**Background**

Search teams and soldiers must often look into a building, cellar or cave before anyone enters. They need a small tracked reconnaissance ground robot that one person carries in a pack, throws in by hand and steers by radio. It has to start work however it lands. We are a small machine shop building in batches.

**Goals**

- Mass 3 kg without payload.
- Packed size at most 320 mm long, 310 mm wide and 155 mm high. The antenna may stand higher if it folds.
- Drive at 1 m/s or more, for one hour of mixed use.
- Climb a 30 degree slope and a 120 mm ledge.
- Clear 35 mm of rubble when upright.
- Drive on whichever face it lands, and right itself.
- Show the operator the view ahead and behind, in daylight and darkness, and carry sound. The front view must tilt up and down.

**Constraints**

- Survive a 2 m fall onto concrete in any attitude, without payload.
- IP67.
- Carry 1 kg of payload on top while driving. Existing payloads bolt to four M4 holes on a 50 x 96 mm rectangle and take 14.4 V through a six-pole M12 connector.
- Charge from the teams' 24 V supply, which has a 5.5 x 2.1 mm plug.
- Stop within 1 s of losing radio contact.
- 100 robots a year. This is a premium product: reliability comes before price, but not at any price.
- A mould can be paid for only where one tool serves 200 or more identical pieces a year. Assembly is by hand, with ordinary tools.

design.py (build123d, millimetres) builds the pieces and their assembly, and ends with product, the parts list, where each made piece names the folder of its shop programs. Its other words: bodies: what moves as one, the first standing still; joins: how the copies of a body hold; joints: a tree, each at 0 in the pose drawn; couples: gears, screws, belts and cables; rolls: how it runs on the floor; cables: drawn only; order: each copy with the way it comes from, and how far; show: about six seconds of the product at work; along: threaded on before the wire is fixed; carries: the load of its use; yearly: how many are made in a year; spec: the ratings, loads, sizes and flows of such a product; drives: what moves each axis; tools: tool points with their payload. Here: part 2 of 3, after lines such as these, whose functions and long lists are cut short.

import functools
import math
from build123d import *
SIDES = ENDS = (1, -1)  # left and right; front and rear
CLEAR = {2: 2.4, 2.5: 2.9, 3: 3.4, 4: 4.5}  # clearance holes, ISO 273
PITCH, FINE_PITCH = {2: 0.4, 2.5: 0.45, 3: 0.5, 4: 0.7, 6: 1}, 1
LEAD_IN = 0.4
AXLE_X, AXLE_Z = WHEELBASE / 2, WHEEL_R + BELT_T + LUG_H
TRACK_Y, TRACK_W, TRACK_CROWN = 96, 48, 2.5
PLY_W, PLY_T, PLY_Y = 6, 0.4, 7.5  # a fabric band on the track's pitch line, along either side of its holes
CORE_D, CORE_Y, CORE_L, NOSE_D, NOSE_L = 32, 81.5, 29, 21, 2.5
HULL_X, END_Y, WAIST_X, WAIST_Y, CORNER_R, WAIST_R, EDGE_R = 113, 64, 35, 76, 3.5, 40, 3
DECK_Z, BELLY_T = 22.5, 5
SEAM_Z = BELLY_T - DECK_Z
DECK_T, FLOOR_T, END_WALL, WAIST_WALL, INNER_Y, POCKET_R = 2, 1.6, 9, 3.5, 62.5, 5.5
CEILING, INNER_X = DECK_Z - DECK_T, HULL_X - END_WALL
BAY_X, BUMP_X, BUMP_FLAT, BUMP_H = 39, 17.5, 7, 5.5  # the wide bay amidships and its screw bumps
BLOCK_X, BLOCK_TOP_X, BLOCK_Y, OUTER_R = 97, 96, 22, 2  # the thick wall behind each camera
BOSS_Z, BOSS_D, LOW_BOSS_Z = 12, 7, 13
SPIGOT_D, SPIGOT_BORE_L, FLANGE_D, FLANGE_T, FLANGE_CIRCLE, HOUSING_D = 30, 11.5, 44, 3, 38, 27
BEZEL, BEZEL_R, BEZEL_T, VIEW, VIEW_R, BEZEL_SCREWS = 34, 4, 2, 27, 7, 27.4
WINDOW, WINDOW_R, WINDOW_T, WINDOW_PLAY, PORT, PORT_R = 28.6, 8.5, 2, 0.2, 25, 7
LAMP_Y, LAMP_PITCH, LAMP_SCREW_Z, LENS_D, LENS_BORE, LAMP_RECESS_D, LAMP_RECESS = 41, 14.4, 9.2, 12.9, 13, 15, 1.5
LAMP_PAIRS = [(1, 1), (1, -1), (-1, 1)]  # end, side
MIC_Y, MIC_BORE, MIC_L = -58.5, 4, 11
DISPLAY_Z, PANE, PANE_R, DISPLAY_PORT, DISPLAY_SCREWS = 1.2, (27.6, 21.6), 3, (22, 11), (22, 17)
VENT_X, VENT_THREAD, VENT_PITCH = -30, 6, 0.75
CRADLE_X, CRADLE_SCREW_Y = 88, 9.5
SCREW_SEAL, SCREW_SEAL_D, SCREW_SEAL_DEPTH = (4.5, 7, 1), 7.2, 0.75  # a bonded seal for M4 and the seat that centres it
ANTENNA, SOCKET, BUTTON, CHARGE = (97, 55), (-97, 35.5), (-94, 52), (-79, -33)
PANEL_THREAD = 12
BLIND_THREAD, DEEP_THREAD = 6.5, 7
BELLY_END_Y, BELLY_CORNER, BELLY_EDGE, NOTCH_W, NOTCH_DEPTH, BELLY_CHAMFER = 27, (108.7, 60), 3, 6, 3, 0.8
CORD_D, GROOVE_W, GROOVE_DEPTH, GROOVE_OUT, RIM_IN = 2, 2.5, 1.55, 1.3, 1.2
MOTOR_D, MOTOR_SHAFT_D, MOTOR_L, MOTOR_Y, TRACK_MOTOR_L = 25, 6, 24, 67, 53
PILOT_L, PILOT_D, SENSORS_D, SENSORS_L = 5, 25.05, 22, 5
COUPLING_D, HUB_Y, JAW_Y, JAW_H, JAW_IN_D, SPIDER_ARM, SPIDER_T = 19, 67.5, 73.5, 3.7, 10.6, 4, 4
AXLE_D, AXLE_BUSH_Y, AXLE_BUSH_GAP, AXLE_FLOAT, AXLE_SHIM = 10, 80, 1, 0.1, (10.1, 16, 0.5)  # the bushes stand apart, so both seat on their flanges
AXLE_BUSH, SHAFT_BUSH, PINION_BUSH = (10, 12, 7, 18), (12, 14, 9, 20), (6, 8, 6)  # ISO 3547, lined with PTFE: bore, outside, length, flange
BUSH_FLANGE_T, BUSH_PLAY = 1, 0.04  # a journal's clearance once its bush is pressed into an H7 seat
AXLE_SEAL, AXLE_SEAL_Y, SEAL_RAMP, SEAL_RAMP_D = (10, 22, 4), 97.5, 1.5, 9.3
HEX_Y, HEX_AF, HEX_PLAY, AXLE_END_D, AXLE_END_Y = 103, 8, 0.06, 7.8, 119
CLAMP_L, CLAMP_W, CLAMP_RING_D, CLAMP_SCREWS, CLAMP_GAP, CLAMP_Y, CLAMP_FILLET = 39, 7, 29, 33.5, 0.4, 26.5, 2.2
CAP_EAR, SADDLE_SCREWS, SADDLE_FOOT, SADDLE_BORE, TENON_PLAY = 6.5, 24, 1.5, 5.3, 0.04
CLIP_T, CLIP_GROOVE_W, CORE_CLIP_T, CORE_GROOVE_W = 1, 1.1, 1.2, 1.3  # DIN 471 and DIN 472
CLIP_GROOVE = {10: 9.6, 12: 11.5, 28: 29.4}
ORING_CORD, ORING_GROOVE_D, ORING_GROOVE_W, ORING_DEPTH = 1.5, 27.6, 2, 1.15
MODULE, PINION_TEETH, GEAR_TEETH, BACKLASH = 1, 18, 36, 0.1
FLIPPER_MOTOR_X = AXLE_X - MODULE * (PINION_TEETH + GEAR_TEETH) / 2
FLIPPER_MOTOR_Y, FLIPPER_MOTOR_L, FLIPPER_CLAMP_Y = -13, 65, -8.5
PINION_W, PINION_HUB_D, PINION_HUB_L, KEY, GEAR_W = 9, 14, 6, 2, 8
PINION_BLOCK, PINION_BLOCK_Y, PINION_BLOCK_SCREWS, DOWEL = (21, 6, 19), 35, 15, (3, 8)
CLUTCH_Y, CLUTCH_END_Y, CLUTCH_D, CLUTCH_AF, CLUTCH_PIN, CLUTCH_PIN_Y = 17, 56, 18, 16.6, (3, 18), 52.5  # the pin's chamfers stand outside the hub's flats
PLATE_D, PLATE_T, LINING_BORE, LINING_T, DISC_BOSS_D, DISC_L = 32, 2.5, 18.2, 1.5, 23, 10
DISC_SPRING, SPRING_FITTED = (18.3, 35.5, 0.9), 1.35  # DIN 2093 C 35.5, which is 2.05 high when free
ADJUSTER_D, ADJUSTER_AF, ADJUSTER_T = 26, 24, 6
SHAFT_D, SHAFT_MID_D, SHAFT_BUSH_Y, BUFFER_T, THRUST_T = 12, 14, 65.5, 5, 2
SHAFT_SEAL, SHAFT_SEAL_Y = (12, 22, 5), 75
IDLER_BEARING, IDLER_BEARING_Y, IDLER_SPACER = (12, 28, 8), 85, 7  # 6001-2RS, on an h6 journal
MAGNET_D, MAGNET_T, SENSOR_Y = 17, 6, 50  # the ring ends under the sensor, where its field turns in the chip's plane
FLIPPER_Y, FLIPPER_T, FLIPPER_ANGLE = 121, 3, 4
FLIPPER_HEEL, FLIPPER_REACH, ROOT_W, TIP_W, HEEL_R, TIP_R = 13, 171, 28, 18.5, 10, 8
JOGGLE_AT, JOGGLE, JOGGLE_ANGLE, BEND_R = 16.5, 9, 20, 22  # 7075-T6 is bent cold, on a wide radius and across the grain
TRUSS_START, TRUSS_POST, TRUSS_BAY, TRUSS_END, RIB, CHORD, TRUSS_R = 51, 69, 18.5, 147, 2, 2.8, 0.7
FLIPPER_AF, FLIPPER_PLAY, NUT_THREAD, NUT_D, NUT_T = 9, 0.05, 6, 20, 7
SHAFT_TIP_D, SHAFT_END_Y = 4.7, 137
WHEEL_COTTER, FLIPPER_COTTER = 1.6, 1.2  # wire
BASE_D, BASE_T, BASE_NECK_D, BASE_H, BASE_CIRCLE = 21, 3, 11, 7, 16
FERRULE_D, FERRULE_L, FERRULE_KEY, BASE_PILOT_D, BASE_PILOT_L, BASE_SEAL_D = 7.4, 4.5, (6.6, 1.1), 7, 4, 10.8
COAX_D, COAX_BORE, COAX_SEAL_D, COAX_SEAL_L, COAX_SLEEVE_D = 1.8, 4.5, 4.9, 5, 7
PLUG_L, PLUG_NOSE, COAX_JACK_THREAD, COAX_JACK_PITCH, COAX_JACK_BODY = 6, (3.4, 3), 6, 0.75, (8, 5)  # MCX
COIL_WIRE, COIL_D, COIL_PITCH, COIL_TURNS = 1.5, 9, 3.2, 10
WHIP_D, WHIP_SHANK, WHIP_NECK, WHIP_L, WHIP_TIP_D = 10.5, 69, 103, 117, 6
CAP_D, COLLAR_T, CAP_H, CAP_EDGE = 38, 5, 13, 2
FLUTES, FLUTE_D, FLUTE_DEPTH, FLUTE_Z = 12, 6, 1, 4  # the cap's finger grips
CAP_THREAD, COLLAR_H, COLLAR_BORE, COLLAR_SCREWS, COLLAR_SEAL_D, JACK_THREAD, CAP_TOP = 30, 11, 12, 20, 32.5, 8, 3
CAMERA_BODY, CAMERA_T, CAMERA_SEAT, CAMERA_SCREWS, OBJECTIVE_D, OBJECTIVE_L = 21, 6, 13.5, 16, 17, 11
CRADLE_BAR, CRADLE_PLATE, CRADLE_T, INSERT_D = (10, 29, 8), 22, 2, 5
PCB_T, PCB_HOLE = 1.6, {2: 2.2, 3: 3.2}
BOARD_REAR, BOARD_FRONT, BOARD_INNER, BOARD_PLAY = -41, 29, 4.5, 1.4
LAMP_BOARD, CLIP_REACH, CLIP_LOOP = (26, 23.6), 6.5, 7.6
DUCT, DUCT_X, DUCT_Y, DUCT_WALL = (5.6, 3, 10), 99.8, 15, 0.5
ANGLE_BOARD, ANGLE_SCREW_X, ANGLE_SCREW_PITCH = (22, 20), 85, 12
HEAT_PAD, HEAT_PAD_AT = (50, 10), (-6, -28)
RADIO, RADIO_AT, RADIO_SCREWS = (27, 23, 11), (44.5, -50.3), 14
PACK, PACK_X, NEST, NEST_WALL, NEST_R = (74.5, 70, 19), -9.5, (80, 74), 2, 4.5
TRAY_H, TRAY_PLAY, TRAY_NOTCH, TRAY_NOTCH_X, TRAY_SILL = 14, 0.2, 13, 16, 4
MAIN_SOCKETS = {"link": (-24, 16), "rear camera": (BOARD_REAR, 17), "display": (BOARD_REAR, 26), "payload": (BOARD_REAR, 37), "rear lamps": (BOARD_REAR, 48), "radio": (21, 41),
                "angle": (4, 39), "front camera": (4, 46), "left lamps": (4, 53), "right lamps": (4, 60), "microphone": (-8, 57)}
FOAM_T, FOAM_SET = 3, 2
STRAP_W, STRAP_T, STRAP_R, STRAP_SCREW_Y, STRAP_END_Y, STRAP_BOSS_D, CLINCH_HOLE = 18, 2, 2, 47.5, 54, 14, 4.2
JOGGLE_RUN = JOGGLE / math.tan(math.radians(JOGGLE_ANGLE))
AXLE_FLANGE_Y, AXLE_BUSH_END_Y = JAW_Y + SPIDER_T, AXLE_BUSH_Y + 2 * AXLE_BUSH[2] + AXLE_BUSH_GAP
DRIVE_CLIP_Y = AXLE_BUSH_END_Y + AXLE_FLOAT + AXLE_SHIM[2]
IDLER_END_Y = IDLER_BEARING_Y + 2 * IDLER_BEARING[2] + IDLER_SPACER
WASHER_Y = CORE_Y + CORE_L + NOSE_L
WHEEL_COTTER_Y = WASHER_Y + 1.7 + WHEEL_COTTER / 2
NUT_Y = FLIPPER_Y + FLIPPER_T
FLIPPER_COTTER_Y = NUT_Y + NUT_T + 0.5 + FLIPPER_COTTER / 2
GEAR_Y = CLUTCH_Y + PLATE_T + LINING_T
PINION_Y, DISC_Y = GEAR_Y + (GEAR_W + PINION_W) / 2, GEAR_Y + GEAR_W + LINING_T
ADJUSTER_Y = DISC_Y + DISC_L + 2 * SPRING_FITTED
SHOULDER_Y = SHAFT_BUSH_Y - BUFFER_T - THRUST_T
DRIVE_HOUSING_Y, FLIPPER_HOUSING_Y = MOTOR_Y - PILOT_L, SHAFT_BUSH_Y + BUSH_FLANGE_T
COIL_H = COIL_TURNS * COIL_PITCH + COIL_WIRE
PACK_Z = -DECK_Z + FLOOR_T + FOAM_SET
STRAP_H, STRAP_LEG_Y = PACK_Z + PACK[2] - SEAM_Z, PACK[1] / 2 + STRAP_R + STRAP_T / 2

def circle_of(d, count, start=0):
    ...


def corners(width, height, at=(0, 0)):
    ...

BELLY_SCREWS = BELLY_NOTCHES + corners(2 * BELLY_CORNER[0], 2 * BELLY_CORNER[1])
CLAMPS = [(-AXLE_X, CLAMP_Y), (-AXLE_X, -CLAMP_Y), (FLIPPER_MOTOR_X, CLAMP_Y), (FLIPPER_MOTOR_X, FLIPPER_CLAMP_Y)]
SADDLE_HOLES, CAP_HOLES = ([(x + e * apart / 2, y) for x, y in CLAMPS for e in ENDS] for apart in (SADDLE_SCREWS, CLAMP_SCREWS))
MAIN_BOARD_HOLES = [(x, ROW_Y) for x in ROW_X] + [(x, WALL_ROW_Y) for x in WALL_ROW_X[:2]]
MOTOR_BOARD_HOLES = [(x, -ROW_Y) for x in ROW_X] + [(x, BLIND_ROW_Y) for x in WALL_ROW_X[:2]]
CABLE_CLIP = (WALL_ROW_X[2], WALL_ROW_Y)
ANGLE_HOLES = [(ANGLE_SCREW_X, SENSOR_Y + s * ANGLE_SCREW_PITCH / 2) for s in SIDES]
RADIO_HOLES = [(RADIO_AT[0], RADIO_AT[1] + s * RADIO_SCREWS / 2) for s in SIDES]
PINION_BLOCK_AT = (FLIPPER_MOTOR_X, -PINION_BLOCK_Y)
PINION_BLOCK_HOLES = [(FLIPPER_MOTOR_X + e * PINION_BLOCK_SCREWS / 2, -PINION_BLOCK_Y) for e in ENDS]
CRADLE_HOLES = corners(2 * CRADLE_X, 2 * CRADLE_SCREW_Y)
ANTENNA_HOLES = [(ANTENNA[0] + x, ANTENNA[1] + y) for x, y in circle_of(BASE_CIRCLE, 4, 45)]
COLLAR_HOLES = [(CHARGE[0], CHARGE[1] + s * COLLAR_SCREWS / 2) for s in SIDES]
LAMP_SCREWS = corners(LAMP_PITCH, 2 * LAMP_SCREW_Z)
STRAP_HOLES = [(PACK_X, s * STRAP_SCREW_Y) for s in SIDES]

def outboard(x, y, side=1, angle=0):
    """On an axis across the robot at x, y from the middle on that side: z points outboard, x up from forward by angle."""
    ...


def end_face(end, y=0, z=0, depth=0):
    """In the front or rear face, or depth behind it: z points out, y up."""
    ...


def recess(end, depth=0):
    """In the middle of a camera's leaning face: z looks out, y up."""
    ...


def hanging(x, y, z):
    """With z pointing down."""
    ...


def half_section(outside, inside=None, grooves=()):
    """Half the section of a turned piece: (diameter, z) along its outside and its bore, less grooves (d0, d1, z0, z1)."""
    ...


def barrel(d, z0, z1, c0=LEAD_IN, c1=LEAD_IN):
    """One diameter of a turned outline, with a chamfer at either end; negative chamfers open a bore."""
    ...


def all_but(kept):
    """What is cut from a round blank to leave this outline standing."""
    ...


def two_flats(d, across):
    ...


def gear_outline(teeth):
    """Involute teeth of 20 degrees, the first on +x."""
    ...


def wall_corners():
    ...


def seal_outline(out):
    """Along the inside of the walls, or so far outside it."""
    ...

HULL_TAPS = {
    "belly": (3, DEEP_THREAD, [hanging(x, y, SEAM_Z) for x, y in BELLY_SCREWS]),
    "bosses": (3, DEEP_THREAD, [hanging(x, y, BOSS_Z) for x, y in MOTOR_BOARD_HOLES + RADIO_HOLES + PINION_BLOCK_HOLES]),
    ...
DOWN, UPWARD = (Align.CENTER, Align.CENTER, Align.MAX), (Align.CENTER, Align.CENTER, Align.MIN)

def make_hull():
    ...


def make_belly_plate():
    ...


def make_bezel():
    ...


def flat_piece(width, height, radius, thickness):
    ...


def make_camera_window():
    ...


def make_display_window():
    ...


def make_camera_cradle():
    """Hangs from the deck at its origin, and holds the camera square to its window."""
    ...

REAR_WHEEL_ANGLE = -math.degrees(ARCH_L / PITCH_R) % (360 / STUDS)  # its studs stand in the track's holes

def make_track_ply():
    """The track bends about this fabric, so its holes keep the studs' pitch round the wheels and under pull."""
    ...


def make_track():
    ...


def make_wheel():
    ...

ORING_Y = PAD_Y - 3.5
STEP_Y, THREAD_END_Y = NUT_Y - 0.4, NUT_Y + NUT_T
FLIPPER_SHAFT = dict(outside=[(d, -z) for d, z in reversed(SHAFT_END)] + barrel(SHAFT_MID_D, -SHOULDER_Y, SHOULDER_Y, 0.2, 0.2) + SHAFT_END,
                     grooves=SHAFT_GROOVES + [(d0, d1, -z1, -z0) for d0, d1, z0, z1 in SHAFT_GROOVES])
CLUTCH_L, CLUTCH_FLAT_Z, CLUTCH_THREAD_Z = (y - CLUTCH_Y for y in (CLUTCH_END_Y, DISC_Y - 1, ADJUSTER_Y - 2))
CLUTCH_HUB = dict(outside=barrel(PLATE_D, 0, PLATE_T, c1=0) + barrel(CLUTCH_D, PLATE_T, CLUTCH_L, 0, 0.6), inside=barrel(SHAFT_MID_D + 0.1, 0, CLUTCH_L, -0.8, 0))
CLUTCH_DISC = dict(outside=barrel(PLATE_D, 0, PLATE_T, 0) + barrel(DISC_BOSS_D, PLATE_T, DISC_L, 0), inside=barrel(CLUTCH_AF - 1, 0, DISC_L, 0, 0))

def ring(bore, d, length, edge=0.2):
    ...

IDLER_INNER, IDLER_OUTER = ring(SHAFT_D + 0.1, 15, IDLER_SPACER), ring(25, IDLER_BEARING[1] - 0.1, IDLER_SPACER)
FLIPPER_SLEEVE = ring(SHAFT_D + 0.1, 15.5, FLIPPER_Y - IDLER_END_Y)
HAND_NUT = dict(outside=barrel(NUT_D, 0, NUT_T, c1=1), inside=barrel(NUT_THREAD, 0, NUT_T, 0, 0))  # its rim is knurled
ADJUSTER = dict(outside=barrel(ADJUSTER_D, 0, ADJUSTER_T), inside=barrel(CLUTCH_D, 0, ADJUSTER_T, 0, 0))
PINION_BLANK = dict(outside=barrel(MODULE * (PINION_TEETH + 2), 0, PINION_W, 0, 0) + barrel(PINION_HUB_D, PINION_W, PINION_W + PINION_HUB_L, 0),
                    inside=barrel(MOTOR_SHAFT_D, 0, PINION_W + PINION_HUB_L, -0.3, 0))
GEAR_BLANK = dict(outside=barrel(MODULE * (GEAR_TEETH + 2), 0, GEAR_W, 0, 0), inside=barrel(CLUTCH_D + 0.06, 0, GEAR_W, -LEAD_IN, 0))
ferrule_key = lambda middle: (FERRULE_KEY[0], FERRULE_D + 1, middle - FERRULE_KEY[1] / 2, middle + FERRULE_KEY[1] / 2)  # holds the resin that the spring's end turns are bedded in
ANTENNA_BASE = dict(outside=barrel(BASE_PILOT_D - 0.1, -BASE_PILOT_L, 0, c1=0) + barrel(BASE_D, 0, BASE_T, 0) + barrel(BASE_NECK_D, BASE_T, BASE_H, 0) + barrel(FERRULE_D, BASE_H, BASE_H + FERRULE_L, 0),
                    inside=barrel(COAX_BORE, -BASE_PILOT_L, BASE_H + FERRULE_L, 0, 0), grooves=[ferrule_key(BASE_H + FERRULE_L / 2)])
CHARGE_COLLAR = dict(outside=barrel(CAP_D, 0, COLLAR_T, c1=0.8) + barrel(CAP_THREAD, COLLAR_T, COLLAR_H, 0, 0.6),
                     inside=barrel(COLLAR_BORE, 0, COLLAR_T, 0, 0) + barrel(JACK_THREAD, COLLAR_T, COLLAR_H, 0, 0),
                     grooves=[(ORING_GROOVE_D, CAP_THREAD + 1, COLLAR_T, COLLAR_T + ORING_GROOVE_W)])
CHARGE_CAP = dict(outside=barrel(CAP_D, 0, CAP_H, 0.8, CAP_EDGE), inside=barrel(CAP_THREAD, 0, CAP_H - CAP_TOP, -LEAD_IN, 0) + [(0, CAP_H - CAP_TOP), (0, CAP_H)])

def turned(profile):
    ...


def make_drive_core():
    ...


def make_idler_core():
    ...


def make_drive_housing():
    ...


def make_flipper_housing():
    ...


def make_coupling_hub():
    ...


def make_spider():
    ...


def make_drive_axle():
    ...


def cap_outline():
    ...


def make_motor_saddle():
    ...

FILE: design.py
def make_motor_cap():
    with BuildPart() as cap:
        extrude(cap_outline(), CLAMP_W / 2, both=True)
        with Locations(Plane.XZ), GridLocations(CLAMP_SCREWS, 0, 2, 1):
            Hole(CLEAR[2.5] / 2, CAP_EAR)
    return cap.part


# Flipper drive
def make_flipper_shaft():
    """z runs to the robot's left."""
    with BuildPart() as shaft:
        revolve(half_section(**FLIPPER_SHAFT), Axis.Z)
        with Locations(*[(0, s * (FLIPPER_AF + SHAFT_D) / 2, e * (FLIPPER_Y + STEP_Y - 0.5) / 2) for s in SIDES for e in ENDS]):
            Box(2 * SHAFT_D, SHAFT_D, STEP_Y - FLIPPER_Y + 0.5, mode=Mode.SUBTRACT)
        with Locations(Pos(0, 0, -CLUTCH_PIN_Y) * Rot(90, 0, 0)):
            Cylinder(CLUTCH_PIN[0] / 2, CLUTCH_D, mode=Mode.SUBTRACT)
        with Locations(*[Pos(0, 0, s * FLIPPER_COTTER_Y) * Rot(90, 0, 0) for s in SIDES]):
            Cylinder(FLIPPER_COTTER / 2 + 0.1, SHAFT_D, mode=Mode.SUBTRACT)
    return shaft.part


def make_pinion():
    with BuildPart() as pinion:
        revolve(half_section(**PINION_BLANK), Axis.Z)
        extrude(all_but(gear_outline(PINION_TEETH)), PINION_W, mode=Mode.SUBTRACT)
        Box(MOTOR_SHAFT_D / 2 + KEY / 2, KEY, PINION_W + PINION_HUB_L, align=(Align.MIN, Align.CENTER, Align.MIN), mode=Mode.SUBTRACT)  # DIN 6885
        with Locations(Pos(0, 0, PINION_W + PINION_HUB_L / 2) * Rot(0, -90, 0)):  # M3 set screw
            Cylinder(3 / 2, PINION_HUB_D, align=UPWARD, mode=Mode.SUBTRACT)
    return pinion.part


def make_pinion_block():
    """Carries the end of the motor's shaft beyond the pinion. Its origin is on that axis; a dowel in the deck sets the gears' distance."""
    with BuildPart() as block:
        with Locations((0, 0, BOSS_Z)):
            Box(*PINION_BLOCK, align=DOWN)
            Hole(DOWEL[0] / 2, DOWEL[1] / 2 + 1)
            with GridLocations(PINION_BLOCK_SCREWS, 0, 2, 1):
                Hole(CLEAR[3] / 2, PINION_BLOCK[2])
        with Locations(Plane.XZ.offset(PINION_BLOCK[1] / 2)):
            CounterSinkHole(PINION_BUSH[1] / 2, PINION_BUSH[1] / 2 + LEAD_IN, PINION_BLOCK[1], 90)
    return block.part


def make_gear():
    with BuildPart() as gear:
        revolve(half_section(**GEAR_BLANK), Axis.Z)
        extrude(all_but(gear_outline(GEAR_TEETH)), GEAR_W, mode=Mode.SUBTRACT)
    return gear.part


def make_clutch_hub():
    """Carries the whole clutch, which is built and set on the bench and then pinned to the shaft."""
    with BuildPart() as hub:
        revolve(half_section(**CLUTCH_HUB), Axis.Z)
        with Locations((0, 0, CLUTCH_FLAT_Z)), GridLocations(0, CLUTCH_AF + 4, 1, 2):
            Box(CLUTCH_D, 4, CLUTCH_L, align=UPWARD, mode=Mode.SUBTRACT)
        with Locations(Pos(0, 0, CLUTCH_PIN_Y - CLUTCH_Y) * Rot(90, 0, 0)):
            Cylinder(CLUTCH_PIN[0] / 2, CLUTCH_D, mode=Mode.SUBTRACT)
    return hub.part


def disc_bore():
    """Turns with the hub's flats."""
    with BuildSketch() as sketch:
        add(two_flats(CLUTCH_D + 0.2, CLUTCH_AF + 0.2))
        fillet([v for v in sketch.vertices() if abs(v.Y) > 1], OUTER_R)
    return sketch.sketch


def make_clutch_disc():
    with BuildPart() as disc:
        revolve(half_section(**CLUTCH_DISC), Axis.Z)
        extrude(disc_bore(), DISC_L, mode=Mode.SUBTRACT)
    return disc.part


def make_adjuster():
    with BuildPart() as adjuster:
        revolve(half_section(**ADJUSTER), Axis.Z)
        with Locations(Pos(0, 0, ADJUSTER_T / 2) * Rot(90, 0, 0)):  # M3 set screw, on a flat of the hub
            Cylinder(3 / 2, ADJUSTER_D, align=UPWARD, mode=Mode.SUBTRACT)
        with GridLocations(ADJUSTER_AF + 4, 0, 2, 1):  # flats for a spanner
            Box(4, ADJUSTER_D, ADJUSTER_T, align=UPWARD, mode=Mode.SUBTRACT)
    return adjuster.part


def flipper_outline(stretch=0):
    """Seen along the shaft, x toward the tip. In the flat blank, the blade lies further out by stretch."""
    width = lambda x: ROOT_W + (TIP_W - ROOT_W) * (x - JOGGLE_AT) / (FLIPPER_REACH - JOGGLE_AT)
    node = lambda x, edge: (x + stretch, edge * (width(x) / 2 - CHORD + RIB / 2))
    posts = [TRUSS_POST + k * TRUSS_BAY for k in range(4)]
    middle = (TRUSS_START + TRUSS_POST) / 2
    windows = [[(TRUSS_START, 1), (TRUSS_START, -1), (TRUSS_POST, 1)], [(TRUSS_POST, 1), (middle, 0), (TRUSS_POST, -1)], [(middle, 0), (TRUSS_START, -1), (TRUSS_POST, -1)]]
    for near, far, up in zip(posts, posts[1:], (1, -1, 1)):
        windows += [[(near, up), (near, -up), (far, -up)], [(near, up), (far, -up), (far, up)]]
    for up in SIDES:
        windows += [[(posts[-1], up), (posts[-1], 0), (TRUSS_END + 2, 0)], [(posts[-1] + 3, up), (TRUSS_END, 0.2 * up), (TRUSS_END, up)]]
    half = [(-FLIPPER_HEEL, ROOT_W / 2), (JOGGLE_AT, ROOT_W / 2), (FLIPPER_REACH + stretch, TIP_W / 2)]
    with BuildSketch() as sketch:
        Polygon(*[(x, -y) for x, y in half], *half[::-1], align=None)
        fillet(sketch.vertices().group_by(Axis.X)[0], HEEL_R)
        fillet(sketch.vertices().group_by(Axis.X)[-1], TIP_R)
        add(two_flats(SHAFT_D + 0.2, FLIPPER_AF + FLIPPER_PLAY), mode=Mode.SUBTRACT)  # its flats are broached
        for window in windows:
            with BuildSketch(mode=Mode.SUBTRACT) as opening:
                Polygon(*[node(*corner) for corner in window], align=None)
                offset(amount=-RIB / 2, kind=Kind.INTERSECTION)
                fillet(opening.vertices(), TRUSS_R)
    return sketch.sketch


def flipper(side):
    """Left and right are one blank, joggled opposite ways. z points outboard."""
    lap = FLIPPER_T * math.tan(math.radians(JOGGLE_ANGLE / 2))
    inner = [(-FLIPPER_HEEL, 0), (JOGGLE_AT + lap / 2, 0), (JOGGLE_AT + JOGGLE_RUN + lap / 2, JOGGLE), (FLIPPER_REACH, JOGGLE)]
    outer = [(x - lap * (0 < k < 3), z + FLIPPER_T) for k, (x, z) in enumerate(inner)]
    with BuildPart() as blade:
        with BuildSketch(Plane.XZ) as edge:
            Polygon(*inner, *outer[::-1], align=None)
            for corner, radius in ((inner[1], BEND_R + FLIPPER_T), (inner[2], BEND_R), (outer[1], BEND_R), (outer[2], BEND_R + FLIPPER_T)):
                fillet(edge.vertices().sort_by_distance((*corner, 0))[0], radius)
        extrude(amount=ROOT_W, both=True)
        extrude(flipper_outline(), JOGGLE + FLIPPER_T, dir=(0, 0, 1), mode=Mode.INTERSECT)
        if side < 0:
            mirror(about=Plane.XZ, mode=Mode.REPLACE)
    return blade.part


def make_left_flipper():
    return flipper(1)


def make_right_flipper():
    return flipper(-1)


def make_idler_spacer():
    return turned(IDLER_INNER)


def make_idler_race_spacer():
    return turned(IDLER_OUTER)


def make_flipper_sleeve():
    return turned(FLIPPER_SLEEVE)


def make_hand_nut():
    return turned(HAND_NUT)


# Deck fittings
def make_antenna_base():
    with BuildPart() as base:
        revolve(half_section(**ANTENNA_BASE), Axis.Z)
        with Locations(*[(x, y, BASE_T) for x, y in circle_of(BASE_CIRCLE, 4, 45)]):
            Hole(CLEAR[2.5] / 2, BASE_T)
    return base.part


def make_antenna_spring():
    with BuildPart() as spring:
        with BuildLine():
            coil = Helix(COIL_PITCH, COIL_TURNS * COIL_PITCH, COIL_D / 2, center=(0, 0, COIL_WIRE / 2))
        with BuildSketch(Plane(coil @ 0, z_dir=coil % 0)):
            Circle(COIL_WIRE / 2)
        sweep(is_frenet=True)
    return spring.part


def make_charge_collar():
    with BuildPart() as collar:
        revolve(half_section(**CHARGE_COLLAR), Axis.Z)
        with BuildSketch():
            Circle((COLLAR_SEAL_D + ORING_GROOVE_W) / 2)
            Circle((COLLAR_SEAL_D - ORING_GROOVE_W) / 2, mode=Mode.SUBTRACT)
        extrude(amount=ORING_DEPTH, mode=Mode.SUBTRACT)
        with GridLocations(0, COLLAR_SCREWS, 1, 2):
            Cylinder(3 / 2, DEEP_THREAD, align=UPWARD, mode=Mode.SUBTRACT)
    return collar.part


FLUTE_CENTRES = circle_of(CAP_D + FLUTE_D - 2 * FLUTE_DEPTH, FLUTES)


def make_charge_cap():
    with BuildPart() as cap:
        revolve(half_section(**CHARGE_CAP), Axis.Z)
        with Locations(*[(x, y, FLUTE_Z) for x, y in FLUTE_CENTRES]):
            Cylinder(FLUTE_D / 2, CAP_H, align=UPWARD, mode=Mode.SUBTRACT)
    return cap.part


# Battery and boards
def make_battery_strap():
    half = [(STRAP_END_Y, STRAP_T / 2), (STRAP_LEG_Y, STRAP_T / 2), (STRAP_LEG_Y, STRAP_H + STRAP_T / 2)]
    with BuildPart() as strap:
        with BuildLine(Plane.YZ):
            middle = FilletPolyline(*half, *[(-y, z) for y, z in reversed(half)], radius=STRAP_R + STRAP_T / 2)
        with BuildSketch(Plane((0, STRAP_END_Y, STRAP_T / 2), x_dir=(1, 0, 0), z_dir=(0, -1, 0))):
            Rectangle(STRAP_W, STRAP_T)
        sweep()
        with GridLocations(0, 2 * STRAP_SCREW_Y, 1, 2):
            Cylinder(CLINCH_HOLE / 2, STRAP_T, align=UPWARD, mode=Mode.SUBTRACT)
    return strap.part


def make_battery_tray():
    """Stands in the belly plate's nest and cups both round ends of the pack to above their middle."""
    with BuildPart() as tray:
        with BuildSketch():
            RectangleRounded(NEST[0] - 2 * TRAY_PLAY, NEST[1] - 2 * TRAY_PLAY, NEST_R - TRAY_PLAY)
        extrude(amount=TRAY_H)
        chamfer(tray.edges().group_by(Axis.Z)[0], LEAD_IN)
        with BuildSketch(Plane.XZ), Locations((0, FOAM_SET + PACK[2] / 2)):
            SlotOverall(PACK[0] + 2 * TRAY_PLAY, PACK[2] + 2 * TRAY_PLAY)
            Rectangle(PACK[0] + 2 * TRAY_PLAY, PACK[2], align=(Align.CENTER, Align.MIN))
            Rectangle(PACK[0] - PACK[2] + 2, 2 * PACK[2])
        extrude(amount=PACK[1] / 2 + TRAY_PLAY, both=True, mode=Mode.SUBTRACT)
        with Locations((0, 0, TRAY_SILL)), GridLocations(2 * TRAY_NOTCH_X, 0, 2, 1):  # ways for the leads
            Box(TRAY_NOTCH, NEST[1], TRAY_H, align=UPWARD, mode=Mode.SUBTRACT)
    return tray.part


def make_battery_pad():
    return flat_piece(PACK[0] - PACK[2], PACK[1] - 2, NEST_R, FOAM_T)


def board_outline(side):
    """Of the main board (left) and the motor board (right), in the hull's plan."""
    wall = [(x, y - BOARD_PLAY) for x, y in wall_corners()[2:]]
    notch = [(wall[1][0] + 1, wall[1][1]), (wall[2][0] + 1, wall[2][1]), (wall[3][0] - 1, wall[3][1]), (wall[4][0] - 1, wall[4][1])]
    points = [(BOARD_REAR, BOARD_INNER), (BOARD_FRONT, BOARD_INNER), (BOARD_FRONT, notch[2][1]), *notch[2:], *[(-x, y) for x, y in reversed(notch)],
              (1 - BAY_X, wall[0][1]), (BOARD_REAR, wall[0][1] - 3)]
    return [(x, side * y) for x, y in points]


def bare_board(outline, holes, screw):
    with BuildPart() as board:
        with BuildSketch():
            Polygon(*outline, align=None)
            with Locations(*holes):
                Circle(PCB_HOLE[screw] / 2, mode=Mode.SUBTRACT)
        extrude(amount=PCB_T, dir=(0, 0, 1))
    return board.part


face_down = lambda points, at=(0, 0): [(x - at[0], at[1] - y) for x, y in points]
rectangle = lambda size: [corners(*size)[k] for k in (0, 2, 3, 1)]
MAIN_BOARD = dict(outline=face_down(board_outline(1)), holes=face_down(MAIN_BOARD_HOLES), screw=3)
MOTOR_BOARD = dict(outline=face_down(board_outline(-1)), holes=face_down(MOTOR_BOARD_HOLES), screw=3)
SENSOR_BOARD = dict(outline=rectangle(ANGLE_BOARD), holes=face_down(ANGLE_HOLES, (AXLE_X, SENSOR_Y)), screw=2)
LED_BOARD = dict(outline=rectangle(LAMP_BOARD), holes=LAMP_SCREWS, screw=2)


def make_main_board():
    return bare_board(**MAIN_BOARD)


def make_motor_board():
    return bare_board(**MOTOR_BOARD)


def make_angle_board():
    return bare_board(**SENSOR_BOARD)


def make_lamp_board():
    return bare_board(**LED_BOARD)


# Bought parts
@functools.cache
def cap_screw(d, length):
    head = {2: 3.8, 2.5: 4.5, 3: 5.5, 4: 7}[d]
    with BuildPart() as screw:
        revolve(half_section(barrel(d, -length, 0, 0.12 * d, 0) + barrel(head, 0, d, 0, 0.08 * d)), Axis.Z)
        with BuildSketch(Plane.XY.offset(d)):
            RegularPolygon(0.39 * d, 6, major_radius=False)
        extrude(amount=-0.55 * d, mode=Mode.SUBTRACT)
    return screw.part


@functools.cache
def sunk_screw(d, length):
    with BuildPart() as screw:
        revolve(half_section(barrel(d, -length, -0.62 * d, 0.1 * d, 0) + [(2.24 * d, 0)]), Axis.Z)
        with BuildSketch():
            RegularPolygon(0.33 * d, 6, major_radius=False)
        extrude(amount=-0.44 * d, mode=Mode.SUBTRACT)
    return screw.part


def set_screw(d, length):
    with BuildPart() as screw:
        revolve(half_section(barrel(d, -length, 0, 0.12 * d, 0)), Axis.Z)
        with BuildSketch():
            RegularPolygon(d / 4, 6, major_radius=False)
        extrude(amount=-0.65 * d, mode=Mode.SUBTRACT)
    return screw.part


def bearing_rings(bore, d, width):
    return turned(ring(bore, bore + 5.1, width, 0)), turned(dict(outside=barrel(d, 0, width, 0.3, 0.3), inside=barrel(bore + 5.6, 0, width, 0, 0)))


def bush(bore, d, length, flange=None):
    """As pressed in; the flange is at z = 0."""
    collar = barrel(flange, 0, BUSH_FLANGE_T, 0, 0) if flange else []
    return turned(dict(outside=collar + barrel(d, BUSH_FLANGE_T * bool(flange), length, 0, 0.3), inside=barrel(bore + BUSH_PLAY, 0, length, -0.2, -0.2)))


def disc_spring(bore, d, thickness):
    """As fitted, with its inner edge on z = 0."""
    return turned(dict(outside=[(d, SPRING_FITTED - thickness), (d, SPRING_FITTED)], inside=[(bore, 0), (bore, thickness)]))


def lip_seal(bore, d, width):
    """Its back and second lip are at z = 0; its sprung lip opens toward +z, where the water is. Free, the jacket is 0.25 larger and the lips smaller"""
    return turned(dict(outside=barrel(d, 0, width, 0.3, 0), inside=[(bore + 1, 0), (bore, 0.3), (bore + 2, 1), (bore, width - 1.2), (bore + 1, width - 0.5), (bore + 3, width - 0.5), (bore + 4, 1.2), (d - 2.4, 1.2), (d - 2.4, width)]))


def circlip(inner, outer, thickness=CLIP_T):
    """The rings in the bores have no lugs, so those of the shafts' clips pass inside them by 1.3; these lugs are left off"""
    with BuildPart() as clip:
        with BuildSketch():
            Circle(outer / 2)
            Circle(inner / 2, mode=Mode.SUBTRACT)
            Rectangle(outer, 2, align=(Align.MIN, Align.CENTER), mode=Mode.SUBTRACT)
        extrude(amount=thickness)
    return clip.part


def o_ring(bore):
    with BuildPart() as seal:
        Torus((bore + ORING_CORD) / 2, ORING_CORD / 2)
    return seal.part


def spring_cotter(shaft, wire):
    """Its straight leg lies along x, through the shaft; the bowed one grips it."""
    grip = (shaft + wire) / 2
    with BuildPart() as cotter:
        with BuildLine():
            bow = CenterArc((0, 0), grip, 45, 95)
            JernArc(bow @ 0, -(bow % 0), 1.5 * wire, 70)
            dip = JernArc(bow @ 1, bow % 1, wire, -80)
            rise = PolarLine(dip @ 1, 3.5 * wire, direction=dip % 1)
            eye = JernArc(rise @ 1, rise % 1, (rise @ 1).Y / (1 + math.cos(math.radians(30))), 210)
            leg = Line(eye @ 1, (2 * grip, 0))
        with BuildSketch(Plane(leg @ 1, z_dir=leg % 1)):
            Circle(wire / 2)
        sweep()
    return cotter.part


def make_cord():
    path = seal_outline(GROOVE_OUT).wire()
    with BuildPart() as cord:
        with BuildSketch(Plane(path @ 0, z_dir=path % 0)):
            Circle(CORD_D / 2)
        sweep(path=path)
    return cord.part


def gearmotor(length):
    """Hall sensors, flat brushless motor and planetary head; the face is z = 0."""
    head = length - MOTOR_L
    return turned(dict(outside=barrel(SENSORS_D, -length, SENSORS_L - length, 1, 0) + barrel(MOTOR_D, SENSORS_L - length, 0), inside=[(0, -length), (0, -5), (MOTOR_SHAFT_D + 0.1, -5), (MOTOR_SHAFT_D + 0.1, 0)],
                       grooves=[(MOTOR_D - 1, MOTOR_D + 1, -head - 0.6, -head)]))


def motor_shaft(length, key_start, key_end):
    with BuildPart() as shaft:
        revolve(half_section(barrel(MOTOR_SHAFT_D, -5, length, 0)), Axis.Z)
        with Locations((MOTOR_SHAFT_D / 2 - 0.1, 0, key_start)):  # DIN 6885, clear of its way's floor
            Box(KEY, KEY, key_end - key_start, align=UPWARD)
    return shaft.part


def make_camera():
    with BuildPart() as camera:
        with BuildSketch():
            RectangleRounded(CAMERA_BODY, CAMERA_BODY, 2.5)
        extrude(amount=-CAMERA_T)
        with Locations(*circle_of(CAMERA_SCREWS * math.sqrt(2), 2, 45)):
            Hole(2 / 2, 4.5)
        revolve(half_section(barrel(OBJECTIVE_D, 0, OBJECTIVE_L, 0) + [(14, OBJECTIVE_L), (10, OBJECTIVE_L - 2)], [(0, 0), (0, OBJECTIVE_L - 2)]), Axis.Z)
        with Locations((0, 0, OBJECTIVE_L - 7.4)):
            Sphere(7)
    return camera.part


def make_lamp_lens():
    with BuildPart() as lens:
        with BuildSketch(Plane.XZ):
            with BuildLine():
                rim = Polyline((0, -0.6), (0, -6.3), (3, -6.3), (LENS_D / 2, -4.5), (LENS_D / 2, -LAMP_RECESS - 0.5))
                TangentArc(rim @ 0, rim @ 1, tangent=(1, 0))
            make_face()
        revolve(axis=Axis.Z)
    return lens.part


def drilled_box(size, holes, d):
    with BuildPart() as case:
        with BuildSketch():
            RectangleRounded(size[0], size[1], 1.5)
            with Locations(*holes):
                Circle(d / 2, mode=Mode.SUBTRACT)
        extrude(amount=size[2])
    return case.part


def make_battery():
    with BuildPart() as pack:
        with BuildSketch(Plane.XZ):
            with Locations((0, PACK[2] / 2)):
                SlotOverall(PACK[0], PACK[2])
        extrude(amount=PACK[1] / 2, both=True)
    return pack.part


def make_whip():
    with BuildPart() as whip:
        revolve(half_section(barrel(FERRULE_D, -FERRULE_L, 0, c1=0) + barrel(WHIP_D, 0, WHIP_SHANK, c1=0) + [(WHIP_TIP_D + 0.6, WHIP_NECK), (WHIP_TIP_D, WHIP_L)],
                             grooves=[ferrule_key(-FERRULE_L / 2)]), Axis.Z)
        fillet(whip.edges().sort_by(Axis.Z)[-1], 2.5)
    return whip.part


def make_cable_clip():
    with BuildPart() as clip:
        with BuildSketch(Plane.YZ):
            with Locations((0, PCB_T / 2)):
                Rectangle(7, PCB_T)
            with Locations((CLIP_REACH, CLIP_LOOP / 2)):
                Circle(CLIP_LOOP / 2)
                Circle(CLIP_LOOP / 2 - 1, mode=Mode.SUBTRACT)
            with Locations((4, PCB_T / 2 - 0.3)):
                Rectangle(4, PCB_T - 0.6)
        extrude(amount=3.5, both=True)
        Hole(PCB_HOLE[3] / 2, 2 * PCB_T)
    return clip.part


def make_lead_clip():
    """Sticks under the front camera's block, and keeps three leads 8 mm off the gear."""
    width, height, length = DUCT
    with BuildPart() as clip:
        with BuildSketch(Plane.XZ), Locations((0, height / 2)):
            Rectangle(width, height)
            Rectangle(width - DUCT_WALL, height - 2 * DUCT_WALL, mode=Mode.SUBTRACT)
            with Locations((-width / 2, -DUCT_WALL)):
                Rectangle(1, height - 4 * DUCT_WALL, mode=Mode.SUBTRACT)
        extrude(amount=length / 2, both=True)
    return clip.part


def charge_jack():
    return turned(dict(outside=barrel(6.5, -13, -8, 0, 0) + barrel(JACK_THREAD, -8, 0, 0, 0) + barrel(10, 0, 2, 0, 0), inside=[(0, -13), (0, 1), (2, 1), (2, -9), (5.7, -9), (5.7, 2)]))


def coax_jack():
    """Screws into the deck from below, up to z = 0; the antenna's plug enters it from above."""
    (d, length), top = COAX_JACK_BODY, DECK_Z - BOSS_Z - BASE_PILOT_L - 0.5
    return turned(dict(outside=barrel(d, -length, 0, 0.8, 0) + barrel(COAX_JACK_THREAD, 0, top, 0),
                       inside=[(0, -length), (0, top - PLUG_NOSE[1]), *barrel(PLUG_NOSE[0] + 0.1, top - PLUG_NOSE[1], top, 0, -LEAD_IN)]))

def coax_plug():
    """Crimped on the whip's tail and bonded into the base's pilot, whose end is z = 0."""
    return turned(dict(outside=barrel(PLUG_NOSE[0], -PLUG_NOSE[1], 0, c1=0) + barrel(COAX_BORE - 0.1, 0, PLUG_L, 0),
                       inside=[(0, -PLUG_NOSE[1]), (0, 0), (COAX_D + 0.1, 0), (COAX_D + 0.1, PLUG_L)]))


def clinch_nut():
    return turned(dict(outside=barrel(CLINCH_HOLE, -0.9, 0, 0, 0) + barrel(6.3, 0, 1.5, 0, 0), inside=barrel(3, -0.9, 1.5, 0, 0)))


stepped = lambda *steps: turned(dict(outside=[corner for step in steps for corner in barrel(*step)]))

if __name__ == "__main__":
    UP = Pos(0, 0, AXLE_Z)
    STOWED = 180 - FLIPPER_ANGLE
    rear = lambda y, side, angle=REAR_WHEEL_ANGLE: UP * outboard(-AXLE_X, y, side, angle)
    front = lambda y, side, angle=0: UP * outboard(AXLE_X, y, side, angle)
    clutch = lambda y: front(y, -1, STOWED)
    pinion_at = lambda y: UP * outboard(FLIPPER_MOTOR_X, y, -1, (180 - STOWED) * GEAR_TEETH / PINION_TEETH + 180 / PINION_TEETH - 4 * 360 / PINION_TEETH)
    deck = lambda at, z=0: UP * Pos(*at, DECK_Z + z)
    below = lambda at, z: UP * hanging(*at, z)
    ends = lambda end: Rot(0, 0, 90 - 90 * end)
    inward = Rot(180, 0, 0)

    saddle, motor_cap, screw_seal = make_motor_saddle(), make_motor_cap(), turned(ring(*SCREW_SEAL, 0))
    wheel, track, lamp_board, lens, bezel, window = make_wheel(), make_track(), make_lamp_board(), make_lamp_lens(), make_bezel(), make_camera_window()
    cradle, camera, drive_core, idler_core, drive_housing, flipper_housing = make_camera_cradle(), make_camera(), make_drive_core(), make_idler_core(), make_drive_housing(), make_flipper_housing()
    axle, hub, spider, ply = make_drive_axle(), make_coupling_hub(), make_spider(), make_track_ply()
    idler_spacer, idler_race_spacer, sleeve, hand_nut = make_idler_spacer(), make_idler_race_spacer(), make_flipper_sleeve(), make_hand_nut()
    shaft_inner, shaft_outer = bearing_rings(*IDLER_BEARING)
    axle_bush, shaft_bush, shim, clutch_spring = bush(*AXLE_BUSH), bush(*SHAFT_BUSH), turned(ring(*AXLE_SHIM, 0)), disc_spring(*DISC_SPRING)
    lining, thrust_washer, buffer = turned(ring(LINING_BORE, PLATE_D, LINING_T, 0)), turned(ring(SHAFT_D + 0.1, SHAFT_BUSH[3], THRUST_T)), turned(ring(SHAFT_D + 0.5, SHAFT_BUSH[3], BUFFER_T + 0.2, 0))
    track_motor, track_output = gearmotor(TRACK_MOTOR_L), motor_shaft(AXLE_FLANGE_Y - MOTOR_Y - 0.5, HUB_Y - MOTOR_Y, JAW_Y - MOTOR_Y - 0.2)
    grub, seal_ring = set_screw(3, 5), o_ring(27.5)
    axle_seal, shaft_seal, washer = lip_seal(*AXLE_SEAL), lip_seal(*SHAFT_SEAL), turned(ring(8.4, 16, 1.6, 0))
    axle_clip, shaft_clip, core_clip = circlip(CLIP_GROOVE[10], 13.2), circlip(CLIP_GROOVE[12], 15.2), circlip(24.6, CLIP_GROOVE[28], CORE_CLIP_T)
    wheel_cotter, flipper_cotter = spring_cotter(AXLE_END_D, WHEEL_COTTER), spring_cotter(SHAFT_TIP_D, FLIPPER_COTTER)
    insert, clinch = turned(dict(outside=barrel(INSERT_D, -6, 0, 0, 0), inside=barrel(4, -6, 0, 0, 0))), clinch_nut()
    idler_rows = [IDLER_BEARING_Y, IDLER_END_Y - IDLER_BEARING[2]]

    assembly = Compound(children=[
        UP * make_hull(),  # Hull-1
        UP * Pos(0, 0, SEAM_Z) * make_belly_plate(),  # Belly plate-1
        UP * Pos(0, 0, SEAM_Z - GROOVE_DEPTH + CORD_D / 2) * make_cord(),  # Belly cord-1
        *[below(at, SEAM_Z - BELLY_T + NOTCH_DEPTH) * cap_screw(3, 8) for at in BELLY_SCREWS],  # Belly screw
        *[UP * recess(e, WINDOW_T) * window for e in ENDS],  # Camera window
        *[UP * recess(e) * bezel for e in ENDS],  # Bezel
        *[UP * at * Pos(0, 0, BEZEL_T) * sunk_screw(2, 5) for at in HULL_TAPS["bezels"][2]],  # Bezel screw
        *[UP * ends(e) * Pos(CRADLE_X, 0, CEILING) * cradle for e in ENDS],  # Camera cradle
        *[UP * Pos(*at, CEILING) * insert for at in CRADLE_HOLES],  # Cradle insert
        *[deck(at, -SCREW_SEAL_DEPTH) * screw_seal for at in CRADLE_HOLES],  # Screw seal
        *[deck(at, SCREW_SEAL[2] - SCREW_SEAL_DEPTH) * cap_screw(4, 8) for at in CRADLE_HOLES],  # Cradle screw
        *[UP * recess(e, CAMERA_SEAT) * camera for e in ENDS],  # Camera
        *[UP * recess(e, CAMERA_SEAT - CRADLE_T) * Pos(*at) * cap_screw(2, 6) for e in ENDS for at in circle_of(CAMERA_SCREWS * math.sqrt(2), 2, 45)],  # Camera screw
        *[UP * end_face(e, s * LAMP_Y + k * LAMP_PITCH / 2) * lens for e, s in LAMP_PAIRS for k in SIDES],  # Lamp lens
        *[UP * end_face(e, s * LAMP_Y, 0, END_WALL + PCB_T) * lamp_board for e, s in LAMP_PAIRS],  # Lamp board
        *[UP * at * Pos(0, 0, -END_WALL - PCB_T) * inward * cap_screw(2, 10) for at in HULL_TAPS["lamps"][2]],  # Lamp screw
        UP * end_face(1, MIC_Y) * stepped((MIC_BORE - 0.1, -MIC_L, 0, 0.2, 0.2)),  # Microphone-1
        UP * end_face(-1, -LAMP_Y, DISPLAY_Z, WINDOW_T) * make_display_window(),  # Display window-1
        UP * end_face(-1, -LAMP_Y, DISPLAY_Z, END_WALL + 3) * drilled_box((26, 21, 3), corners(*DISPLAY_SCREWS), PCB_HOLE[2]),  # Display-1
        *[UP * at * Pos(0, 0, WINDOW_T - END_WALL - 3) * inward * cap_screw(2, 8) for at in HULL_TAPS["display"][2]],  # Display screw
        UP * outboard(VENT_X, WAIST_Y) * stepped((VENT_THREAD, -WAIST_WALL, 0, LEAD_IN, 0), (10, 0, 3.5, 0, 1)),  # Vent-1
        deck(ANTENNA) * make_antenna_base(),  # Antenna base-1
        deck(ANTENNA, -ORING_DEPTH / 2) * o_ring(BASE_PILOT_D),  # Antenna seal-1
        *[deck(at, BASE_T) * cap_screw(2.5, 8) for at in ANTENNA_HOLES],  # Antenna screw
        UP * Pos(*ANTENNA, BOSS_Z) * coax_jack(),  # Coax jack-1
        deck(ANTENNA, -BASE_PILOT_L) * coax_plug(),  # Coax plug-1
        deck(ANTENNA, BASE_H + FERRULE_L) * turned(ring(COAX_D + 0.2, COAX_SLEEVE_D, COIL_H - 2 * FERRULE_L, 0)),  # Coax sleeve-1
        deck(ANTENNA, BASE_H + FERRULE_L - COAX_SEAL_L) * turned(ring(COAX_D, COAX_SEAL_D, COAX_SEAL_L, 0.3)),  # Coax seal-1
        deck(ANTENNA, BASE_H) * make_antenna_spring(),  # Antenna spring-1
        deck(ANTENNA, BASE_H + COIL_H) * make_whip(),  # Whip-1
        deck(SOCKET) * stepped((PANEL_THREAD, -9, 0, 0.6, 0), (16, 0, 3, 0, 0.6), (13.5, 3, 11, 0, 0), (PANEL_THREAD, 11, 18, 0)),  # Payload socket-1
        deck(SOCKET, 11) * turned(dict(outside=barrel(15, 0, 3, c1=0) + barrel(14, 3, 11, 0, 1.2), inside=[(PANEL_THREAD, 0), (PANEL_THREAD, 8), (0, 8), (0, 11)])),  # Socket cap-1
        deck(BUTTON) * stepped((PANEL_THREAD, -9, 0, 0.6, 0), (15, 0, 3.5, 0, 0.8), (11, 3.5, 5, 0, 0.6)),  # Power button-1
        deck(CHARGE) * make_charge_collar(),  # Charge collar-1
        deck(CHARGE, ORING_DEPTH / 2) * o_ring(COLLAR_SEAL_D - ORING_CORD),  # Collar seal-1
        *[below(at, CEILING) * cap_screw(3, 8) for at in COLLAR_HOLES],  # Collar screw
        deck(CHARGE, COLLAR_H) * charge_jack(),  # Charge jack-1
        deck(CHARGE, COLLAR_T + ORING_GROOVE_W / 2) * seal_ring,  # Cap seal-1
        deck(CHARGE, COLLAR_T) * make_charge_cap(),  # Charge cap-1
        *[UP * Pos(*at) * Rot(90, 0, 0) * saddle for at in CLAMPS],  # Motor saddle
        *[below(at, BOSS_Z - SADDLE_FOOT) * cap_screw(2.5, 6) for at in SADDLE_HOLES],  # Saddle screw
        *[UP * Pos(*at) * Rot(-90, 0, 0) * motor_cap for at in CLAMPS],  # Motor cap
        *[below(at, -CAP_EAR) * cap_screw(2.5, 12) for at in CAP_HOLES],  # Clamp screw
        *[rear(MOTOR_Y, s, 0) * track_motor for s in SIDES],  # Track motor
        *[rear(MOTOR_Y, s) * track_output for s in SIDES],  # Track motor shaft
        *[rear(JAW_Y, s) * hub for s in SIDES],  # Coupling hub
        *[rear((HUB_Y + JAW_Y) / 2, s) * Rot(0, -90, 0) * Pos(0, 0, MOTOR_SHAFT_D / 2 + 5) * grub for s in SIDES],  # Hub set screw
        *[rear(JAW_Y, s) * spider for s in SIDES],  # Spider
        *[rear(AXLE_FLANGE_Y, s) * axle for s in SIDES],  # Drive axle
        *[rear(DRIVE_HOUSING_Y, s, 0) * drive_housing for s in SIDES],  # Drive housing
        *[at * axle_bush for s in SIDES for at in (rear(AXLE_BUSH_Y, s), rear(AXLE_BUSH_END_Y, s) * inward)],  # Axle bush
        *[rear(DRIVE_CLIP_Y - AXLE_SHIM[2], s) * shim for s in SIDES],  # Axle shim
        *[rear(DRIVE_CLIP_Y, s) * axle_clip for s in SIDES],  # Axle circlip
        *[rear(AXLE_SEAL_Y, s) * axle_seal for s in SIDES],  # Axle seal
        *[UP * outboard(e * AXLE_X, ORING_Y, s) * seal_ring for s in SIDES for e in ENDS],  # Housing O-ring
        *[UP * at * Pos(0, 0, FLANGE_T) * cap_screw(3, 8) for at in HULL_TAPS["housings"][2]],  # Housing screw
        *[rear(CORE_Y, s) * drive_core for s in SIDES],  # Drive core
        *[front(CORE_Y, s) * idler_core for s in SIDES],  # Idler core
        *[at(TRACK_Y, s) * wheel for at in (rear, front) for s in SIDES],  # Wheel
        *[rear(WASHER_Y, s) * washer for s in SIDES],  # Wheel washer
        *[rear(WHEEL_COTTER_Y, s) * wheel_cotter for s in SIDES],  # Wheel cotter
        *[UP * Pos(0, s * TRACK_Y, 0) * track for s in SIDES],  # Track
        *[UP * Pos(0, s * TRACK_Y + k * PLY_Y, 0) * ply for s in SIDES for k in SIDES],  # Track ply
        pinion_at(-FLIPPER_MOTOR_Y) * gearmotor(FLIPPER_MOTOR_L),  # Flipper motor-1
        pinion_at(-FLIPPER_MOTOR_Y) * motor_shaft(PINION_BLOCK_Y + PINION_BLOCK[1] / 2 + FLIPPER_MOTOR_Y, 4, 14),  # Flipper motor shaft-1
        pinion_at(PINION_Y) * inward * make_pinion(),  # Pinion-1
        pinion_at(PINION_Y - PINION_W - PINION_HUB_L / 2) * Rot(0, -90, 0) * Pos(0, 0, MOTOR_SHAFT_D / 2 + 4) * set_screw(3, 4),  # Pinion set screw-1
        UP * Pos(*PINION_BLOCK_AT) * make_pinion_block(),  # Pinion block-1
        pinion_at(PINION_BLOCK_Y + PINION_BUSH[2] / 2) * inward * bush(*PINION_BUSH),  # Pinion bush-1
        below(PINION_BLOCK_AT, BOSS_Z + DOWEL[1] / 2) * stepped((DOWEL[0], 0, DOWEL[1], 0.3, 0.3)),  # Pinion block dowel-1
        *[below(at, BOSS_Z - PINION_BLOCK[2]) * cap_screw(3, 25) for at in PINION_BLOCK_HOLES],  # Pinion block screw
        front(0, 1, STOWED) * make_flipper_shaft(),  # Flipper shaft-1
        clutch(CLUTCH_Y) * make_clutch_hub(),  # Clutch hub-1
        clutch(CLUTCH_PIN_Y) * Rot(90, 0, 0) * Pos(0, 0, -CLUTCH_PIN[1] / 2) * turned(ring(CLUTCH_PIN[0] - 1.2, *CLUTCH_PIN)),  # Clutch pin-1
        *[clutch(y - LINING_T) * lining for y in (GEAR_Y, DISC_Y)],  # Clutch lining
        clutch(GEAR_Y) * make_gear(),  # Gear-1
        clutch(DISC_Y) * make_clutch_disc(),  # Clutch disc-1
        *[at * clutch_spring for at in (clutch(DISC_Y + DISC_L), clutch(ADJUSTER_Y) * inward)],  # Clutch spring
        clutch(ADJUSTER_Y) * Rot(0, 0, 180) * make_adjuster(),  # Clutch adjuster-1
        clutch(ADJUSTER_Y + ADJUSTER_T / 2) * Rot(-90, 0, 0) * Pos(0, 0, CLUTCH_AF / 2 + 5) * grub,  # Adjuster set screw-1
        front(SENSOR_Y - MAGNET_T, 1) * turned(ring(SHAFT_MID_D + 0.1, MAGNET_D, MAGNET_T)),  # Ring magnet-1
        *[front(SHOULDER_Y, s) * thrust_washer for s in SIDES],  # Thrust washer
        *[front(SHOULDER_Y + THRUST_T - 0.2, s) * buffer for s in SIDES],  # Shaft buffer
        *[front(FLIPPER_HOUSING_Y, s) * flipper_housing for s in SIDES],  # Flipper housing
        *[front(SHAFT_BUSH_Y, s) * shaft_bush for s in SIDES],  # Shaft bush
        *[front(y, s) * shaft_inner for s in SIDES for y in idler_rows],  # Shaft bearing inner
        *[front(y, s) * shaft_outer for s in SIDES for y in idler_rows],  # Shaft bearing outer
        *[front(SHAFT_SEAL_Y, s) * shaft_seal for s in SIDES],  # Shaft seal
        *[front(IDLER_BEARING_Y - CLIP_T, s) * shaft_clip for s in SIDES],  # Shaft circlip
        *[front(IDLER_BEARING_Y - CORE_CLIP_T, s) * core_clip for s in SIDES],  # Core circlip
        *[front(idler_rows[1] - IDLER_SPACER, s) * idler_spacer for s in SIDES],  # Idler spacer
        *[front(idler_rows[1] - IDLER_SPACER, s) * idler_race_spacer for s in SIDES],  # Idler race spacer
        *[front(IDLER_END_Y, s) * sleeve for s in SIDES],  # Flipper sleeve
        front(FLIPPER_Y, 1, STOWED) * make_left_flipper(),  # Left flipper-1
        front(FLIPPER_Y, -1, STOWED) * make_right_flipper(),  # Right flipper-1
        *[front(NUT_Y, s) * hand_nut for s in SIDES],  # Hand nut
        *[front(FLIPPER_COTTER_Y, s, STOWED + 90) * flipper_cotter for s in SIDES],  # Flipper cotter
        below((0, 0), BOSS_Z) * make_main_board(),  # Main board-1
        *[below(at, BOSS_Z - PCB_T) * cap_screw(3, 12) for at in MAIN_BOARD_HOLES + [CABLE_CLIP]],  # Main board screw
        below(CABLE_CLIP, BOSS_Z) * make_cable_clip(),  # Cable clip-1
        *[below((DUCT_X, s * DUCT_Y), SEAM_Z) * make_lead_clip() for s in SIDES],  # Lead clip
        below((0, 0), BOSS_Z) * make_motor_board(),  # Motor board-1
        *[below(at, BOSS_Z - PCB_T) * cap_screw(3, 6) for at in MOTOR_BOARD_HOLES],  # Motor board screw
        below(HEAT_PAD_AT, LOW_BOSS_Z) * flat_piece(HEAT_PAD[0] - 4, HEAT_PAD[1] - 1, 3, 1.2),  # Thermal pad-1
        below((AXLE_X, SENSOR_Y), BOSS_Z) * make_angle_board(),  # Angle board-1
        *[below(at, BOSS_Z - PCB_T) * cap_screw(2, 6) for at in ANGLE_HOLES],  # Angle board screw
        below(RADIO_AT, BOSS_Z) * drilled_box(RADIO, face_down(RADIO_HOLES, RADIO_AT), PCB_HOLE[3]),  # Radio-1
        *[below(at, BOSS_Z - RADIO[2]) * cap_screw(3, 16) for at in RADIO_HOLES],  # Radio screw
        UP * Pos(PACK_X, 0, FLOOR_T - DECK_Z) * make_battery_pad(),  # Battery pad-1
        UP * Pos(PACK_X, 0, FLOOR_T - DECK_Z) * make_battery_tray(),  # Battery tray-1
        UP * Pos(PACK_X, 0, PACK_Z) * make_battery(),  # Battery-1
        UP * Pos(PACK_X, 0, SEAM_Z) * make_battery_strap(),  # Battery strap-1
        *[UP * Pos(*at, SEAM_Z + STRAP_T) * clinch for at in STRAP_HOLES],  # Strap nut
        *[below(at, -DECK_Z) * sunk_screw(3, 10) for at in STRAP_HOLES],  # Strap screw
    ])

# The product
ALUMINIUM, STRONG_ALUMINIUM, STAINLESS, GEAR_STEEL = "aluminium 6061-T6", "aluminium 7075-T6", "stainless steel 420", "case-hardening steel 16MnCr5"
ANODISED, RUBBER = "#1c1c1e anodised", "black rubber"


def made(name, material, finish, **more):
    return {name: {"folder": name.lower().replace(" ", "_"), "material": material, "finish": finish, **more}}


def bought(name, what, finish=None, material=None, grams=None, **more):
    return {name: {"bought": what, **{key: value for key, value in (("finish", finish), ("material", material), ("grams", grams)) if value}, **more}}


def screw(name, what, finish="stainless steel"):
    return bought(name, what, finish, "stainless steel 304")


def thread(male, d, start, end, pitch=None, at=Location()):
    return {"male": male, "d": d, "pitch": pitch or PITCH.get(d, FINE_PITCH), "from": list((at * Pos(0, 0, start)).position), "to": list((at * Pos(0, 0, end)).position)}


def copies(name, *numbers):
    return [f"{name}-{n}" for n in numbers]


def upto(name, count):
    return copies(name, *range(1, count + 1))


def put(parts, way, travel):
    return {"put": [parts] if isinstance(parts, str) else parts, "from": list(way), "travel": travel}


def point(x, y, z):
    return [x, y, AXLE_Z + z]


def cable(d, colour, *corners):
    """A lead inside the hull: straight runs between corners that count from the axles, and bends of a little over three diameters."""
    corners = [Vector(corner) for corner in corners]
    ways = [(b - a).normalized() for a, b in zip(corners, corners[1:])]
    stops = [(corners[0], ways[0])]
    for corner, before, after in zip(corners[1:], ways, ways[1:]):
        lead = 3.2 * d * math.tan(math.radians(before.get_angle(after) / 2))
        stops += [(corner - before * lead, before), (corner + after * lead, after)]
    return {"d": d, "finish": f"{colour} rubber", "through": [["hull", point(*at), list(way)] for at, way in stops + [(corners[-1], ways[-1])]]}


def from_below(at, z):
    """The last two corners of a lead that rises from z into an upright socket of a hanging board."""
    return (*at, z), (*at, BOSS_Z - PCB_T)


def from_behind(at, run):
    """The last two corners of a lead that runs level into a socket on a hanging board's rear edge."""
    return (at[0] - run, at[1], BOSS_Z - PCB_T - 2), (at[0] + 1, at[1], BOSS_Z - PCB_T - 2)


def from_beside(end, side):
    """The last two corners of a lead that runs along the back of a lamp board into its side-entry socket."""
    return [(end * LAMP_PLUG_X, side * LAMP_Y - end * aside, 0) for aside in (LAMP_ASIDE, 2)]


def through_clip(name, dip, y, z):
    """The first corners of a lead from the main board to the front: down from its socket, up through the clip, and along the left wall."""
    (x0, y0), (clip_x, clip_y, clip_z) = MAIN_SOCKETS[name], (CABLE_CLIP[0], CABLE_CLIP[1] - CLIP_REACH + y, BOSS_Z - CLIP_LOOP / 2 + z)
    return *from_below((x0, y0), dip)[::-1], (clip_x - 23, y0, dip), (clip_x - 6, clip_y, clip_z), (clip_x + 6, clip_y, clip_z)


# The motors are of the flat brushless kind, 19 long, with 29 mN m for good and 55 at the current limit: through 35:1 at 81% that is 0.8 and 1.5 N m at a track.
# The flipper's needs 17 and 30 mN m, through 200:1 at 70% and 2:1 at 97%, for 4.6 and 8 N m.
TRACK_GEARMOTOR = "brushless gear motor 25 mm, 14.4 V 22 W, 35:1 planetary, with Hall sensors and keyed shaft"
FLIPPER_GEARMOTOR = "brushless gear motor 25 mm, 14.4 V 14 W, 200:1 planetary, with Hall sensors and keyed shaft"
FINE_THREADS = {"vent": VENT_PITCH, "coax": COAX_JACK_PITCH}
CAMERA_THREADS = [thread(False, 2, 0, -4.5, at=Pos(*at)) for at in circle_of(CAMERA_SCREWS * math.sqrt(2), 2, 45)]
PIECES = (
